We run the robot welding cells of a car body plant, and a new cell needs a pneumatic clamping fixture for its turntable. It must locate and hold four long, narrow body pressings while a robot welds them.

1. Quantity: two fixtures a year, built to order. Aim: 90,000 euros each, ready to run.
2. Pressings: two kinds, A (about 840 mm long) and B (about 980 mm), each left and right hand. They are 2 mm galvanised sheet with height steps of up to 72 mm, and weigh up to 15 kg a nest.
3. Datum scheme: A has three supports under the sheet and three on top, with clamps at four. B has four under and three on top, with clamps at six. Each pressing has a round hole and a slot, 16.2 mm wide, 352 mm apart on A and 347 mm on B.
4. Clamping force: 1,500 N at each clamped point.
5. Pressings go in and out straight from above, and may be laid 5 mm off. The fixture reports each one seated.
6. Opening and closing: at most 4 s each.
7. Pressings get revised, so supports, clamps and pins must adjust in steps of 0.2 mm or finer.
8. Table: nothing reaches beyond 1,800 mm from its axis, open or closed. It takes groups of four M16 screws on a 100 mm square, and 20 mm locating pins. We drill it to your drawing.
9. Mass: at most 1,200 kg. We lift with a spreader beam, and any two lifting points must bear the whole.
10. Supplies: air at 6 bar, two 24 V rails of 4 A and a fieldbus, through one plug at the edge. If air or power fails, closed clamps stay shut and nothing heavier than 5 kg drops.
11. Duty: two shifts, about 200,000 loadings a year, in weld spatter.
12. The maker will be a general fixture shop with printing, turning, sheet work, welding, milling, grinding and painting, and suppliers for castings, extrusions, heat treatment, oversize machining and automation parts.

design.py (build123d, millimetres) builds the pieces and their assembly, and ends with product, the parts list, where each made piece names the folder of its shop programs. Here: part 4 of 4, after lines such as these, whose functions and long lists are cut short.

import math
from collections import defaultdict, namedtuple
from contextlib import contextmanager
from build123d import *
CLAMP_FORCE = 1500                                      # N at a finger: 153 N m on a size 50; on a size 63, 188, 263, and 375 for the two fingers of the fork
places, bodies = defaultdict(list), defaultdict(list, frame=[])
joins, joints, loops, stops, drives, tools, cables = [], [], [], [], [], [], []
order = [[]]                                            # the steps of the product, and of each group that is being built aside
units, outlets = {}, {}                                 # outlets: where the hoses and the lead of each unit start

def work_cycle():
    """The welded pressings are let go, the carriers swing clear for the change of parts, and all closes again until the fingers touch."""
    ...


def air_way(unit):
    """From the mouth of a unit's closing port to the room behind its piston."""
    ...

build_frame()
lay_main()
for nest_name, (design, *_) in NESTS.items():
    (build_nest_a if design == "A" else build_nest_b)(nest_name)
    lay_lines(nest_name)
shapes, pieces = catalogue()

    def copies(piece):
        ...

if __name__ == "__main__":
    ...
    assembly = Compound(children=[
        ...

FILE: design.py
        *copies("Rest bracket"),  # Rest bracket
        *copies("Cheek"),  # Cheek
        *copies("Cheek cap"),  # Cheek cap

        *copies("Screw M10x50"),  # Screw M10x50
        *copies("Clamp 50 left shell"),  # Clamp 50 left shell
        *copies("Clamp 50 right shell"),  # Clamp 50 right shell
        *copies("Clamp 50 cylinder"),  # Clamp 50 cylinder
        *copies("Clamp 50 piston rod"),  # Clamp 50 piston rod
        *copies("Clamp 50 crank shaft"),  # Clamp 50 crank shaft
        *copies("Clamp 50 angle adjuster"),  # Clamp 50 angle adjuster
        *copies("Clamp 50 piston seal"),  # Clamp 50 piston seal
        *copies("Clamp 50 rod seal"),  # Clamp 50 rod seal
        *copies("Clamp 50 toggle link"),  # Clamp 50 toggle link
        *copies("Clamp 50 needle bearing"),  # Clamp 50 needle bearing
        *copies("Clamp 50 shell screw"),  # Clamp 50 shell screw
        *copies("Clamp 50 sensor cassette 120"),  # Clamp 50 sensor cassette 120
        *copies("Clamp 50 cassette board"),  # Clamp 50 cassette board
        *copies("Clamp 50 cassette screw"),  # Clamp 50 cassette screw
        *copies("Clamp 50 release pin"),  # Clamp 50 release pin
        *copies("Clamp 50 release buffer"),  # Clamp 50 release buffer
        *copies("Clamp 50 sensor cassette 135"),  # Clamp 50 sensor cassette 135
        *copies("Pin shim 2"),  # Pin shim 2
        *copies("Pin shim 0.5"),  # Pin shim 0.5
        *copies("Pin shim 0.2"),  # Pin shim 0.2
        *copies("Pin shim 0.1"),  # Pin shim 0.1
        *copies("Pin cylinder guide housing"),  # Pin cylinder guide housing
        *copies("Pin cylinder barrel"),  # Pin cylinder barrel
        *copies("Pin cylinder piston rod"),  # Pin cylinder piston rod
        *copies("Pin cylinder bush"),  # Pin cylinder bush
        *copies("Pin cylinder piston seal"),  # Pin cylinder piston seal
        *copies("Pin cylinder rod seal"),  # Pin cylinder rod seal
        *copies("Pin cylinder sensor cassette"),  # Pin cylinder sensor cassette
        *copies("Pin cylinder cassette board"),  # Pin cylinder cassette board
        *copies("Pin cylinder cassette screw"),  # Pin cylinder cassette screw
        *copies("Long pin"),  # Long pin
        *copies("Tag"),  # Tag
        *copies("Screw M5x12"),  # Screw M5x12
        *copies("Cranked arm"),  # Cranked arm
        *copies("Screw M8x40"),  # Screw M8x40
        *copies("Arm cap"),  # Arm cap
        *copies("Washer 6"),  # Washer 6
        *copies("Screw M6x25"),  # Screw M6x25
        *copies("Hose strap 22"),  # Hose strap 22
        *copies("Hose strap 34"),  # Hose strap 34
        *copies("Hose strap 28"),  # Hose strap 28
        *copies("Base plate B"),  # Base plate B
        *copies("Tooling plate B"),  # Tooling plate B
        *copies("End guide"),  # End guide
        *copies("High front upright"),  # High front upright
        *copies("Wide upright"),  # Wide upright
        *copies("Short blade"),  # Short blade
        *copies("Retainer blade"),  # Retainer blade
        *copies("Clamp 50 sensor cassette 105"),  # Clamp 50 sensor cassette 105
        *copies("Pin retainer"),  # Pin retainer
        *copies("Fixed pin"),  # Fixed pin
        *copies("Middle upright"),  # Middle upright
        *copies("Tail fork"),  # Tail fork
        *copies("Outreach upright"),  # Outreach upright
        *copies("Outreach blade"),  # Outreach blade
        *copies("Edge guide"),  # Edge guide
        *copies("Pin upright"),  # Pin upright
        *copies("Pin blade"),  # Pin blade
        *copies("Stub pin"),  # Stub pin
        *copies("Wide fork"),  # Wide fork
        *copies("Pressing B right"),  # Pressing B right
        *copies("Near carrier"),  # Near carrier
        *copies("Clamp 50 sensor cassette 90"),  # Clamp 50 sensor cassette 90
        *copies("Washer 10"),  # Washer 10
        *copies("Clamp blade"),  # Clamp blade
        *copies("Far carrier"),  # Far carrier
        *copies("Spacer block"),  # Spacer block
        *copies("Backup blade"),  # Backup blade
        *copies("Screw M8x90"),  # Screw M8x90
        *copies("Long arm"),  # Long arm
        *copies("Valve terminal left"),  # Valve terminal left
        *copies("Pressing B left"),  # Pressing B left
        *copies("Pressing A left"),  # Pressing A left
    ])

    product = {
        "name": "Pneumatic body-panel fixture", "yearly": 2, "pieces": pieces, "bodies": dict(bodies),
        "joins": joins, "joints": joints, "loops": loops, "stops": stops, "drives": drives, "tools": tools,
        # Supplies come from the cell through the multi-coupling and the distributor, and reach each nest's valve terminal by one hose and one hybrid cable.
        #   Air, 6 bar: 16 mm hose to the soft-start valve, 12 mm to each terminal; one valve a cylinder, and two 8 mm hoses from it to the cylinder's elbows.
        #   Spare ports are plugged. Clamps and pins have bistable 5/2 valves, and closed toggles stay locked without air.
        #   The two-finger clamps have check elbows too, which hold their arms when the air is vented.
        #   A swing unit has a 5/3 valve, which vents both hoses when its current fails. The check elbows then shut both chambers, and the carrier stays where it is,
        #   at any angle. It moves again only on a new command, against a filled chamber, so that its throttles work. For service the elbows are bled by hand.
        #   Valve rail, 24 V DC, 1.3 A in all (one coil of 1 W on each of 30 valves): the cell's stop button and guard cut it, and vent the air.
        #   Sensor rail, 24 V DC, 1.4 A in all: four fieldbus nodes and 66 PNP switches. Each cassette (open, closed) and each part
        #   sensor has its own 5 mm lead to an input socket of the terminal. The cell fuses both rails with 4 A, and earths the frame by its pads.
        # Arms and carriers pinch: the tool moves only behind the cell's guard.
        "cables": cables, "order": order[0], "show": work_cycle(),
        "spec": {"grams": 900000, "volts": 24, "flows": [air_way(units[name]) for name in ("B left first clamp", "B left tail clamp", "B left near swing", "B left pin")],
                 "loads": [{"on": "Rest-1", "newtons": CLAMP_FORCE, "way": [0, 0, -1]}, {"on": "Finger-1", "newtons": CLAMP_FORCE, "way": [0, 0, 1]}]}}
